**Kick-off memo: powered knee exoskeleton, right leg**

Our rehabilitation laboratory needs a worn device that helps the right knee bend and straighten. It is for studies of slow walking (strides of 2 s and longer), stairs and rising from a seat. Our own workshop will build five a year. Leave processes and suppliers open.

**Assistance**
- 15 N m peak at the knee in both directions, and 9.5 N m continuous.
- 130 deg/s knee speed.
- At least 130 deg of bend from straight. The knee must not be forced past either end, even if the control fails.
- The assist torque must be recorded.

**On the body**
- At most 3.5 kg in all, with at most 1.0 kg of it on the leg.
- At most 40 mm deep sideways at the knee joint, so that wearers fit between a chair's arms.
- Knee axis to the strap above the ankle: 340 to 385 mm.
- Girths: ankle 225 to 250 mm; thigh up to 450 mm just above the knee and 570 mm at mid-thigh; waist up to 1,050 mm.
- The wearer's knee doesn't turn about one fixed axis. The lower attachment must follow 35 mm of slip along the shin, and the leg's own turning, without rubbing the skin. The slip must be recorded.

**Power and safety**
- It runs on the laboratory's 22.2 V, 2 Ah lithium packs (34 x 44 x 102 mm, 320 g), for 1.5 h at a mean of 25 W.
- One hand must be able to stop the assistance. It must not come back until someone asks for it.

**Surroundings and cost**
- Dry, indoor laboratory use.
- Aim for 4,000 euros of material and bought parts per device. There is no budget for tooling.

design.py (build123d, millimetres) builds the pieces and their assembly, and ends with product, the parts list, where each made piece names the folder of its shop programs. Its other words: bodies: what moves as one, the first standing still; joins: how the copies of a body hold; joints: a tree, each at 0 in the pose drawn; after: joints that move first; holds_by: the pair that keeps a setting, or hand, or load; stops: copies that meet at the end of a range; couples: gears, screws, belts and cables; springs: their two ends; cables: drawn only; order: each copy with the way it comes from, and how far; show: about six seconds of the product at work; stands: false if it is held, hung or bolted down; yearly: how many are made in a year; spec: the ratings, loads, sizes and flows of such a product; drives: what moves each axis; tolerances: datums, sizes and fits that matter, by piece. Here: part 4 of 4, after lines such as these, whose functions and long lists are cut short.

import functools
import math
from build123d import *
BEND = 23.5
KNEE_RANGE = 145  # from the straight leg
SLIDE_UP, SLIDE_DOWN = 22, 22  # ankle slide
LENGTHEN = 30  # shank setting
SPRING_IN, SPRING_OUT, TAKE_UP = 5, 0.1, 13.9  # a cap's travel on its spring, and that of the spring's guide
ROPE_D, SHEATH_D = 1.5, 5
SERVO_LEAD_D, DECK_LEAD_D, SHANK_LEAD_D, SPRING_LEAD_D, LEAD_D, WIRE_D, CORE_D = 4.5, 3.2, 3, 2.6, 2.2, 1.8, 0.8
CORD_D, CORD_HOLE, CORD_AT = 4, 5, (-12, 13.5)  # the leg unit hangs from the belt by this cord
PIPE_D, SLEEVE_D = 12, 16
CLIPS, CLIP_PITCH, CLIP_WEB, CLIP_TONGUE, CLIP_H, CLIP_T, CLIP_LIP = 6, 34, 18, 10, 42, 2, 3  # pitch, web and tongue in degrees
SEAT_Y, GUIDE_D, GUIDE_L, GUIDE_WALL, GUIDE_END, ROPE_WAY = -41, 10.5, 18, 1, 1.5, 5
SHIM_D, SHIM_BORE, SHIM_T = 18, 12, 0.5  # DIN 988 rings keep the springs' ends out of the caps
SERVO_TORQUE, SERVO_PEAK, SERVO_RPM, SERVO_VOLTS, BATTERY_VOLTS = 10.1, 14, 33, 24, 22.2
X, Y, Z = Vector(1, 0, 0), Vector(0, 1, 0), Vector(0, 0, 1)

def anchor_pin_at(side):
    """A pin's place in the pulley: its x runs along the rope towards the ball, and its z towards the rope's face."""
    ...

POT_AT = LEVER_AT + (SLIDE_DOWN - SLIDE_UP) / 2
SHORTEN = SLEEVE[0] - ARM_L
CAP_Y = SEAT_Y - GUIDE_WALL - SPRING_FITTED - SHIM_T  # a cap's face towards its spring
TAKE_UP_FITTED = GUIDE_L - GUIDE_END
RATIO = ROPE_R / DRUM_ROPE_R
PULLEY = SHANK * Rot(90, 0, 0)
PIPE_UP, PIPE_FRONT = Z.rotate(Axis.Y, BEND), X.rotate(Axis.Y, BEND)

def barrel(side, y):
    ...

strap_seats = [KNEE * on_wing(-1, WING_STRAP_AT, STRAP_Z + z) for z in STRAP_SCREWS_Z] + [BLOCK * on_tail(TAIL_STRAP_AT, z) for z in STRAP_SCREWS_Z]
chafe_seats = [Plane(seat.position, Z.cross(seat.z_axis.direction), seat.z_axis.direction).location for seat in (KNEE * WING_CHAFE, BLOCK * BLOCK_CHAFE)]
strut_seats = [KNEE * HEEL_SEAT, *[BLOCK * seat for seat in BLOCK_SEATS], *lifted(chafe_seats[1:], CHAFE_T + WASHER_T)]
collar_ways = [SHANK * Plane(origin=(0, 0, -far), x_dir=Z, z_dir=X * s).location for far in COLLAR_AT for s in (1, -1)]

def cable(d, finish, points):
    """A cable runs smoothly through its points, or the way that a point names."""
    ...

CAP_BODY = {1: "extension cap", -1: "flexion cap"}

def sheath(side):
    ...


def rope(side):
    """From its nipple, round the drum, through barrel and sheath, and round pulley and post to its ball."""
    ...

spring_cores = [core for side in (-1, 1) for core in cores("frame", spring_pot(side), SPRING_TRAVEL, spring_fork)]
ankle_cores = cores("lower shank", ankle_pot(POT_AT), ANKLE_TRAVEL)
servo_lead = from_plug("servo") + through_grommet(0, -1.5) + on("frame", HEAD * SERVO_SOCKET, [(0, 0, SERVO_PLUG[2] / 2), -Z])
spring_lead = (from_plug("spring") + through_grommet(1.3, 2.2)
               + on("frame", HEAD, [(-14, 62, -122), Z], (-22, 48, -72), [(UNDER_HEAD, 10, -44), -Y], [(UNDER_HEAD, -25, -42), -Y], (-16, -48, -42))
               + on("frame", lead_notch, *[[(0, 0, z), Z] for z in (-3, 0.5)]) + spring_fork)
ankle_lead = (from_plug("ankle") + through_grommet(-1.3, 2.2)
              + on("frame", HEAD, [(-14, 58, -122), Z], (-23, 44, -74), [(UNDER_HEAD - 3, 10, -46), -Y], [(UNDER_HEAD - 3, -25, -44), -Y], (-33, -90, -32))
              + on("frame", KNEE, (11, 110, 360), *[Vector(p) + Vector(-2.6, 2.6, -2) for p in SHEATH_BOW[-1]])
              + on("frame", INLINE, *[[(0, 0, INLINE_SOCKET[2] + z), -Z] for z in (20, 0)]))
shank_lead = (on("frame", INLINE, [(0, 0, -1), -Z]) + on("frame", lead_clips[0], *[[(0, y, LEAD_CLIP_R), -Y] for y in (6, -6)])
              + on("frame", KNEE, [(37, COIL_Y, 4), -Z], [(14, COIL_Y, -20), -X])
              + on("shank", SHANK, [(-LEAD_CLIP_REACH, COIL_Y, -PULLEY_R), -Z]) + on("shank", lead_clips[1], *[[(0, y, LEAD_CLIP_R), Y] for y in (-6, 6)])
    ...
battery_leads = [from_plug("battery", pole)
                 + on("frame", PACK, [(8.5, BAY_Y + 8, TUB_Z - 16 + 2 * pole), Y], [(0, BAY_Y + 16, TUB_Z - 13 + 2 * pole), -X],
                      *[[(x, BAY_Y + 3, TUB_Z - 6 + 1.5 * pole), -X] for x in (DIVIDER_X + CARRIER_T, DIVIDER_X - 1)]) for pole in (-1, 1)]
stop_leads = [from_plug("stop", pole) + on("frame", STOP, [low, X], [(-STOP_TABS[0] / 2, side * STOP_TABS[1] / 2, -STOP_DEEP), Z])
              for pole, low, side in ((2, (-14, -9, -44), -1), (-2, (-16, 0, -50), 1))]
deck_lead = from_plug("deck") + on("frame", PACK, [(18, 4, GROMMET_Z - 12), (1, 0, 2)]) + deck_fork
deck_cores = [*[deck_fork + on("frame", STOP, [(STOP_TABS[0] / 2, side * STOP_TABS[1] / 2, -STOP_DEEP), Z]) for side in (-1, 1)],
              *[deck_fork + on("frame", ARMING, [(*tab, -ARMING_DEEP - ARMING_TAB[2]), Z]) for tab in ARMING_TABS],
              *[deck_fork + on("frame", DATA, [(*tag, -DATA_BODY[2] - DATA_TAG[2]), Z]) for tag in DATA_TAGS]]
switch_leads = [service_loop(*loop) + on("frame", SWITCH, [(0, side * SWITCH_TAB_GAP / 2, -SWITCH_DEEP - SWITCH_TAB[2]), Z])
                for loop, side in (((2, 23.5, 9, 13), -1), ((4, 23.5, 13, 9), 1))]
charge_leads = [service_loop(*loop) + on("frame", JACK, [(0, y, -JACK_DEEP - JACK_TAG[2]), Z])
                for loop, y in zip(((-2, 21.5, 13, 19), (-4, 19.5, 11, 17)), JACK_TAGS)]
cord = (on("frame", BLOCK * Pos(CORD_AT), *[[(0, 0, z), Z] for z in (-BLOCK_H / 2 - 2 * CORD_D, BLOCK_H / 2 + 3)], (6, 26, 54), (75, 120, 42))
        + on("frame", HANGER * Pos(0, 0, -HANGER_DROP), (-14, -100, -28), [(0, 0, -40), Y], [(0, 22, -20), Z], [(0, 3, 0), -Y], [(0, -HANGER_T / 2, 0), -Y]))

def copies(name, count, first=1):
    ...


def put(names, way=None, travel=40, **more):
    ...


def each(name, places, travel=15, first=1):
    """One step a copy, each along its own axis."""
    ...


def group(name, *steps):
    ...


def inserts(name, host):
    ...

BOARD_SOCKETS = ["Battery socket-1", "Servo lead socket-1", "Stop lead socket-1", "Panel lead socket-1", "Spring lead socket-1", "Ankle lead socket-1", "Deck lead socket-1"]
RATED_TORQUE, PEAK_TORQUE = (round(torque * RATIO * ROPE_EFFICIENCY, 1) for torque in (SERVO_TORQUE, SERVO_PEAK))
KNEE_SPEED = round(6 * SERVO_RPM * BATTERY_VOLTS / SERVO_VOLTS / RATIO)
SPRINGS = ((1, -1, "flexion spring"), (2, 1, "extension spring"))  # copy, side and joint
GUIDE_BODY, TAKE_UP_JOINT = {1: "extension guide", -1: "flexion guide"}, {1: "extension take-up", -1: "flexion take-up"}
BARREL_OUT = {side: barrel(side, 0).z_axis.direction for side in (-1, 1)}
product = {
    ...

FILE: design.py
    "stops": [
        *[{"joint": "knee", "at": flexion - BEND, "between": ["Pulley core-1", "Knee guard-1"]} for flexion in (0, KNEE_RANGE)],
        {"joint": "shank length", "at": SHORTEN, "between": ["Shank sleeve-1", "Pulley core-1"]},
        {"joint": "shank length", "at": -LENGTHEN, "between": ["Shank sleeve-1", "Length stop screw with nylon patch-1"]},
        {"joint": "ankle slide", "at": SLIDE_UP, "between": ["Linear bush-1", "Stop ring-1"]},
        {"joint": "ankle slide", "at": -SLIDE_DOWN, "between": ["Closing plate-1", "Stop ring-2"]},
        *[{"joint": joint, "at": SPRING_IN, "between": [f"Spring cap-{k}", f"Spring guide-{k}"]} for k, _, joint in SPRINGS],
        *[{"joint": TAKE_UP_JOINT[side], "at": 0, "between": [f"Spring guide-{k}", "Barrel block-1"]} for k, side, _ in SPRINGS],
        *[{"joint": TAKE_UP_JOINT[side], "at": -TAKE_UP, "between": [f"Spring cap-{k}", "Nose cover-1"]} for k, side, _ in SPRINGS],
    ],
    # the servo turns the drum, and the ropes turn the knee; its ratings are given at the knee, and the springs' give is left out of the ratio
    "couples": [{"follows": "drum", "drive": "knee", "ratio": -RATIO, "cable": True}],
    # its speed, on the battery's volts, suits strides of 2 s and longer, stairs and rising from a seat; it can't follow ordinary walking
    "drives": [{"joint": "knee", "by": ["Servo case-1", "Servo output-1"], "rated": RATED_TORQUE, "peak": PEAK_TORQUE, "speed": KNEE_SPEED}],
    "springs": [
        *[{"copy": f"Series spring-{k}", "from": [GUIDE_BODY[side], list(barrel(side, SEAT_Y - GUIDE_WALL).position)],
           "to": [CAP_BODY[side], list(barrel(side, CAP_Y + SHIM_T).position)]} for k, side, _ in SPRINGS],
        *[{"copy": f"Take-up spring-{k}", "from": ["frame", list(barrel(side, SEAT_Y).position)],
           "to": [GUIDE_BODY[side], list(barrel(side, SEAT_Y - TAKE_UP_FITTED).position)]} for k, side, _ in SPRINGS],
    ],
    # Rails: 22.2 V from the battery on J1, fused at 6.3 A, then through the main switch on J7; 22.2 V for the servo, 3 A rated and 4.5 A peak;
    # 3.3 V, 1 A, from a step-down module.
    # Charge socket: a 25.2 V 1 A charger feeds the battery on J7, through a diode and the fuse. The pack's own board balances the cells and reads the thermistor.
    # Servo (motor, encoder and driver in one case): its rail and RS-485 from J2, by the four-core servo lead.
    # Stop button: one closed contact, on J3, carries the servo's current by two wires of 0.75 mm2; a suppressor on the servo's side of it takes what the servo generates.
    # The other contact, on J8, clears a latch, and so does switching on: a transistor in the servo's rail then stays off until the arming button is pressed.
    # Arming button, its lamp and the data socket: on J8, by the seven-core deck lead. The lamp is lit by the servo's rail; a sounder warns of a low battery or a failed sensor.
    # Spring potentiometers: 3.3 V and two 12-bit inputs on J4, by a four-core lead. Ankle potentiometer: one input on J5, by a three-core lead inside the pipes.
    # A sound wiper reads 0.3 V or more; an open one is pulled to 0 V, and the controller drops the servo's rail.
    "cables": [
        *[cable(SHEATH_D, "#202020 plastic", sheath(side)) for side in (-1, 1)],
        *[cable(ROPE_D, "steel", rope(side)) for side in (-1, 1)],
        cable(SERVO_LEAD_D, "black rubber", servo_lead), cable(SPRING_LEAD_D, "black rubber", spring_lead),
        cable(LEAD_D, "black rubber", ankle_lead), cable(SHANK_LEAD_D, "black rubber", shank_lead),
        *[cable(LEAD_D, f"{colour} plastic", lead) for colour, lead in zip(("red", "black"), battery_leads)],
        *[cable(WIRE_D, "yellow plastic", lead) for lead in stop_leads],
        *[cable(WIRE_D, f"{colour} plastic", lead) for colour, lead in zip(("red", "red", "orange", "black"), switch_leads + charge_leads)],
        *[cable(CORE_D, f"{colour} plastic", core) for colour, core in zip(("red", "white", "blue") * 3, spring_cores + ankle_cores)],
        cable(CORD_D, "#1e1d1c fabric", cord),
        cable(DECK_LEAD_D, "black rubber", deck_lead), *[cable(CORE_D, "grey plastic", core) for core in deck_cores],
    ],
    "order": [
        # knee; ropes, sheaths and leads are laid as their pieces go in, and have no steps of their own
        put("Back plate-1"), put(["Guard dowel-1", "Idler pin-1", "Stub shaft-1"], -Y), put(copies("Shaft washer", 2), Y),
        put(copies("Shaft screw with nylon patch", 2), Y), put(["In-line socket-1", "In-line plug-1"], Y),
        put("Lead clip-1", Y), put("Lead clip washer-1", Y), put("Lead clip screw-1", Y), put("Thrust washer-1", -Y), put("Knee guard-1", -Y),
        group("block", put("Knee block-1"), put(copies("Anchor insert", 4), Z), put("Anchor plate-1", Z), put(copies("Anchor screw", 4), Z),
              put(copies("Sheath ferrule", 2), Z)),
        group("inner plate", put("Inner pulley plate-1"), put(copies("Pulley standoff", 6), Y), put("Pulley hub-1", -Y),
              put(["Knee bearing outer ring-1", "Knee bearing inner ring-1"], -Y)),
        *[group(f"anchor {k}", put(f"Anchor pin-{k}"), put(f"Rope nipple-{k}", (PULLEY * anchor_pin_at(side)).x_axis.direction, 10)) for k, side, _ in SPRINGS],
        group("pulley", put("Pulley core-1"), put(copies("Rope post", 2), -Y), put("@anchor 1", -Y), put("@anchor 2", Y),
              put("Upper pipe-1", -PIPE_UP, 80), put("@inner plate", Y), put("Outer pulley plate-1", -Y), put(copies("Pulley screw with nylon patch", 6), -Y),
              put("Lead bush-1", Y)),
        group("idler", put("Idler-1"), put(["Idler bearing outer ring-1", "Idler bearing inner ring-1"], Y)),
        put("@block", -Y), put("@idler", -Y), put("@pulley", -Y), put("Shaft circlip-1", -Y), put("Knee cover-1", -Y), put(copies("Cover screw with nylon patch", 6), -Y),
        # thigh
        group("cuff", put("Thigh cuff-1"), put(copies("Cuff insert", 3), Z), *each("Strap insert", strap_seats[:2]), *each("Chafe insert", chafe_seats[:1])),
        put("@cuff", Z, 50), put("Cuff stiffener-1", Z), put("Cuff cap-1", Z), put(copies("Cuff screw", 3), Z),
        put("Thigh strut-1", Z, 85), put(copies("Tongue screw with nylon patch", 2), Y),
        group("strap block", put("Strap block-1"), *each("Strap insert", strap_seats[2:], first=3)),
        put("@strap block", Z, 70), *[put([f"Chafe tab-{k}", f"Chafe loop-{k}"], seat.z_axis.direction) for k, seat in enumerate(chafe_seats, 1)],
        *each("Chafe washer", chafe_seats), *each("Chafe screw with nylon patch", chafe_seats[:1]), *each("Strut screw with nylon patch", strut_seats),
        put("Thigh pad-1", Y), put("Cord end-1", -Z, 15),
        *each("Lower thigh strap", strap_seats[:1], 10), *each("Upper thigh strap", strap_seats[2:3], 10),
        *each("Strap washer", strap_seats), *each("Strap screw", strap_seats),
        # shank and ankle
        group("ankle cuff", put("Ankle cuff-1"), put(copies("Closing insert", 2), -PIPE_UP), put("Linear bush-1", PIPE_UP), put("Ankle strap-1", in_place="threaded"),
              *[put(name, along="Ankle strap-1") for name in copies("Anti-sag clip", CLIPS)]),
        group("lower leg", put("Lower pipe-1"), put("Ankle lead tie-1", in_place="tied"),
              put(["Ankle potentiometer-1", "Ankle potentiometer lever-1"], Y), put("Slider ring-1", -PIPE_UP, 50),
              put("Thin ring-1", PIPE_UP, 150), put("@ankle cuff", PIPE_UP, 160), put("Closing plate-1", -PIPE_UP), put(copies("Closing screw", 2), -PIPE_UP),
              put("Stop ring-1", PIPE_UP, 90), put("Stop ring-2", -PIPE_UP), put(copies("Ring pin", 2), PIPE_FRONT, 20),
              put("Shank sleeve-1", PIPE_UP, 70), put("Sleeve pin-1", -Y, 20), put("Length collar-2", PIPE_UP, 180), put("Length collar-1", PIPE_UP)),
        put("@lower leg", -PIPE_UP, 90), put("Length stop screw with nylon patch-1", Y, 15), *each("Collar set screw with nylon patch", collar_ways),
        put("Lead clip-2", Y), put("Lead clip washer-2", Y), put("Lead clip screw-2", Y),
        # waist pack
        group("board", put("Controller board-1"), put(BOARD_SOCKETS, X)),
        group("carrier", put("Controller carrier-1"), put(copies("Board insert", 4), X), put("@board", X), put(copies("Board screw", 4), X),
              put([name.replace("socket", "plug") for name in BOARD_SOCKETS[1:]], X, 10), put(["Emergency stop button body-1", "Emergency stop button head-1"], Z),
              put("Emergency stop button nut-1", -Z, 15), put("Emergency stop button contacts-1", -Z, 15),
              put(["Arming button body-1", "Arming button cap-1"], Z), put("Arming button nut-1", -Z, 35), put("Data socket-1", -Z, 15), put("Data socket nut-1", Z, 15)),
        group("tub", put("Pack tub-1"), put(copies("Tub insert", 4), -Y), put(copies("Tub insert", 2, 5), Z),
              put(["Main switch body-1", "Main switch rocker-1"], -Y)),
        group("hip belt", put("Hip panel-1"), put("Hip stiffener-1", Y), put("Hip pad-1", Y), put("Hip panel-2", Y), put(["Buckle socket-1", "Buckle plug-1"], Y),
              put("Belt hanger-1", Y), *[put(name, in_place="threaded") for name in copies("Waist belt", 2)]),
        group("battery", put("Battery-1"), put("Battery tab-1", -Y)),
        group("pack", put("Pouch body-1"), put("Pouch left side-1", -X), put("Pouch right side-1", X), put("Flap tape-1", -Y),
              put("@hip belt", Y), put("@tub", Z, 110), put("Charge socket-1", X), put("Charge socket nut-1", -X, 20),
              put("Grommet-1", X, 10), put("Lead tie-1", in_place="tied"), put("@carrier", Z, 110), put(copies("Deck screw", 2), Z), put("@battery", Z, 110),
              put("Battery plug-1", path=[[8, 0, 0], [0, 0, 8], [-6, 0, 0], [0, 0, 20]]), put("Pouch flap-1", Z)),
        # drive head
        group("housing", put("Drum housing-1"), put(inserts("Lid insert", "Drum housing"), Z), put(copies("Lug insert", 2), -Y)),
        *[group(f"cap {k}", put(f"Spring cap-{k}"), put(f"Cap pin-{k}", -barrel(side, 0).x_axis.direction, 10), put(f"Spring seat-{k}", -BARREL_OUT[side], 25))
          for k, side, _ in SPRINGS],
        group("barrels", put("Barrel block-1"), put(inserts("Lid insert", "Barrel block"), Z),
              *[put(name, BARREL_OUT[side], 60) for k, side, _ in SPRINGS for name in (f"Take-up spring-{k}", f"Spring guide-{k}", f"Series spring-{k}", f"@cap {k}")],
              *[put([f"Spring potentiometer-{k}", f"Spring potentiometer lever-{k}"], path=[list(barrel(side, 0).x_axis.direction * 5), [0, 0, 20]])
                for k, side, _ in SPRINGS], put("Spring lead tie-1", in_place="tied")),
        *[group(f"adjuster {k}", put(f"Sheath adjuster-{k}"), put(f"Adjuster nut-{k}", -BARREL_OUT[side], 30)) for k, side, _ in SPRINGS],
        group("drive", put(["Servo case-1", "Servo output-1"]), put("@housing", Z), put(copies("Housing screw with nylon patch", 4), Z), put("Drum-1", Z),
              put(copies("Drum screw with nylon patch", 6), Z), put("@barrels", -Y), put(copies("Lug screw", 2), -Y, 70),
              *[put(f"@adjuster {k}", BARREL_OUT[side]) for k, side, _ in SPRINGS],
              put(copies("Drum nipple", 2), Z), put(copies("Clamp plate", 2), Z), put(copies("Clamp screw with nylon patch", 4), Z),
              put("Nose cover-1", -Y, 70), put("Housing lid-1", Z),
              put(copies("Lid screw", 8), Z), put("Servo bracket-1", -X), put(copies("Bracket screw with nylon patch", 4), -X), put("@pack", Y),
              put(copies("Pack screw", 4), -Y), put("Servo plug-1", Y, 15)),
        put("@drive", Y),
    ],
    "show": [
        {"move": {"knee": -BEND, "ankle slide": -10}, "seconds": 0.6},
        {"move": {"knee": 40, "ankle slide": 12, "ankle swivel": 15, "flexion spring": 2, "extension spring": -SPRING_OUT, "extension take-up": -6}, "seconds": 0.8},
        {"move": {"knee": -BEND, "ankle slide": -10, "ankle swivel": -15,
                  "flexion spring": -SPRING_OUT, "flexion take-up": -6, "extension spring": 2, "extension take-up": 0}, "seconds": 0.8},
        {"move": {"knee": KNEE_RANGE - BEND, "ankle slide": SLIDE_UP, "ankle swivel": 25,
                  "flexion spring": 0, "flexion take-up": 0, "extension spring": 0}, "seconds": 1.7},
        {"move": {"knee": -BEND, "ankle slide": -SLIDE_DOWN, "ankle swivel": 0,
                  "flexion spring": -SPRING_OUT, "flexion take-up": -13, "extension spring": 4.5}, "seconds": 1.7},
        {"move": {"knee": 0, "ankle slide": 0, "flexion spring": 0, "flexion take-up": 0, "extension spring": 0}, "seconds": 0.6},
    ],
    "tolerances": {"Lower pipe": {"features": [{"at": [PIPE_D / 2, 0, -POT_AT], "size": "h9"}]}},  # the bush slides on it
    "stands": False,  # it is worn
    "spec": {"grams": 2800,
             "volts": BATTERY_VOLTS, "watts": 25, "run_hours": 1.5, "loads": [{"joint": "knee", "newton_metres": PEAK_TORQUE}]},
}
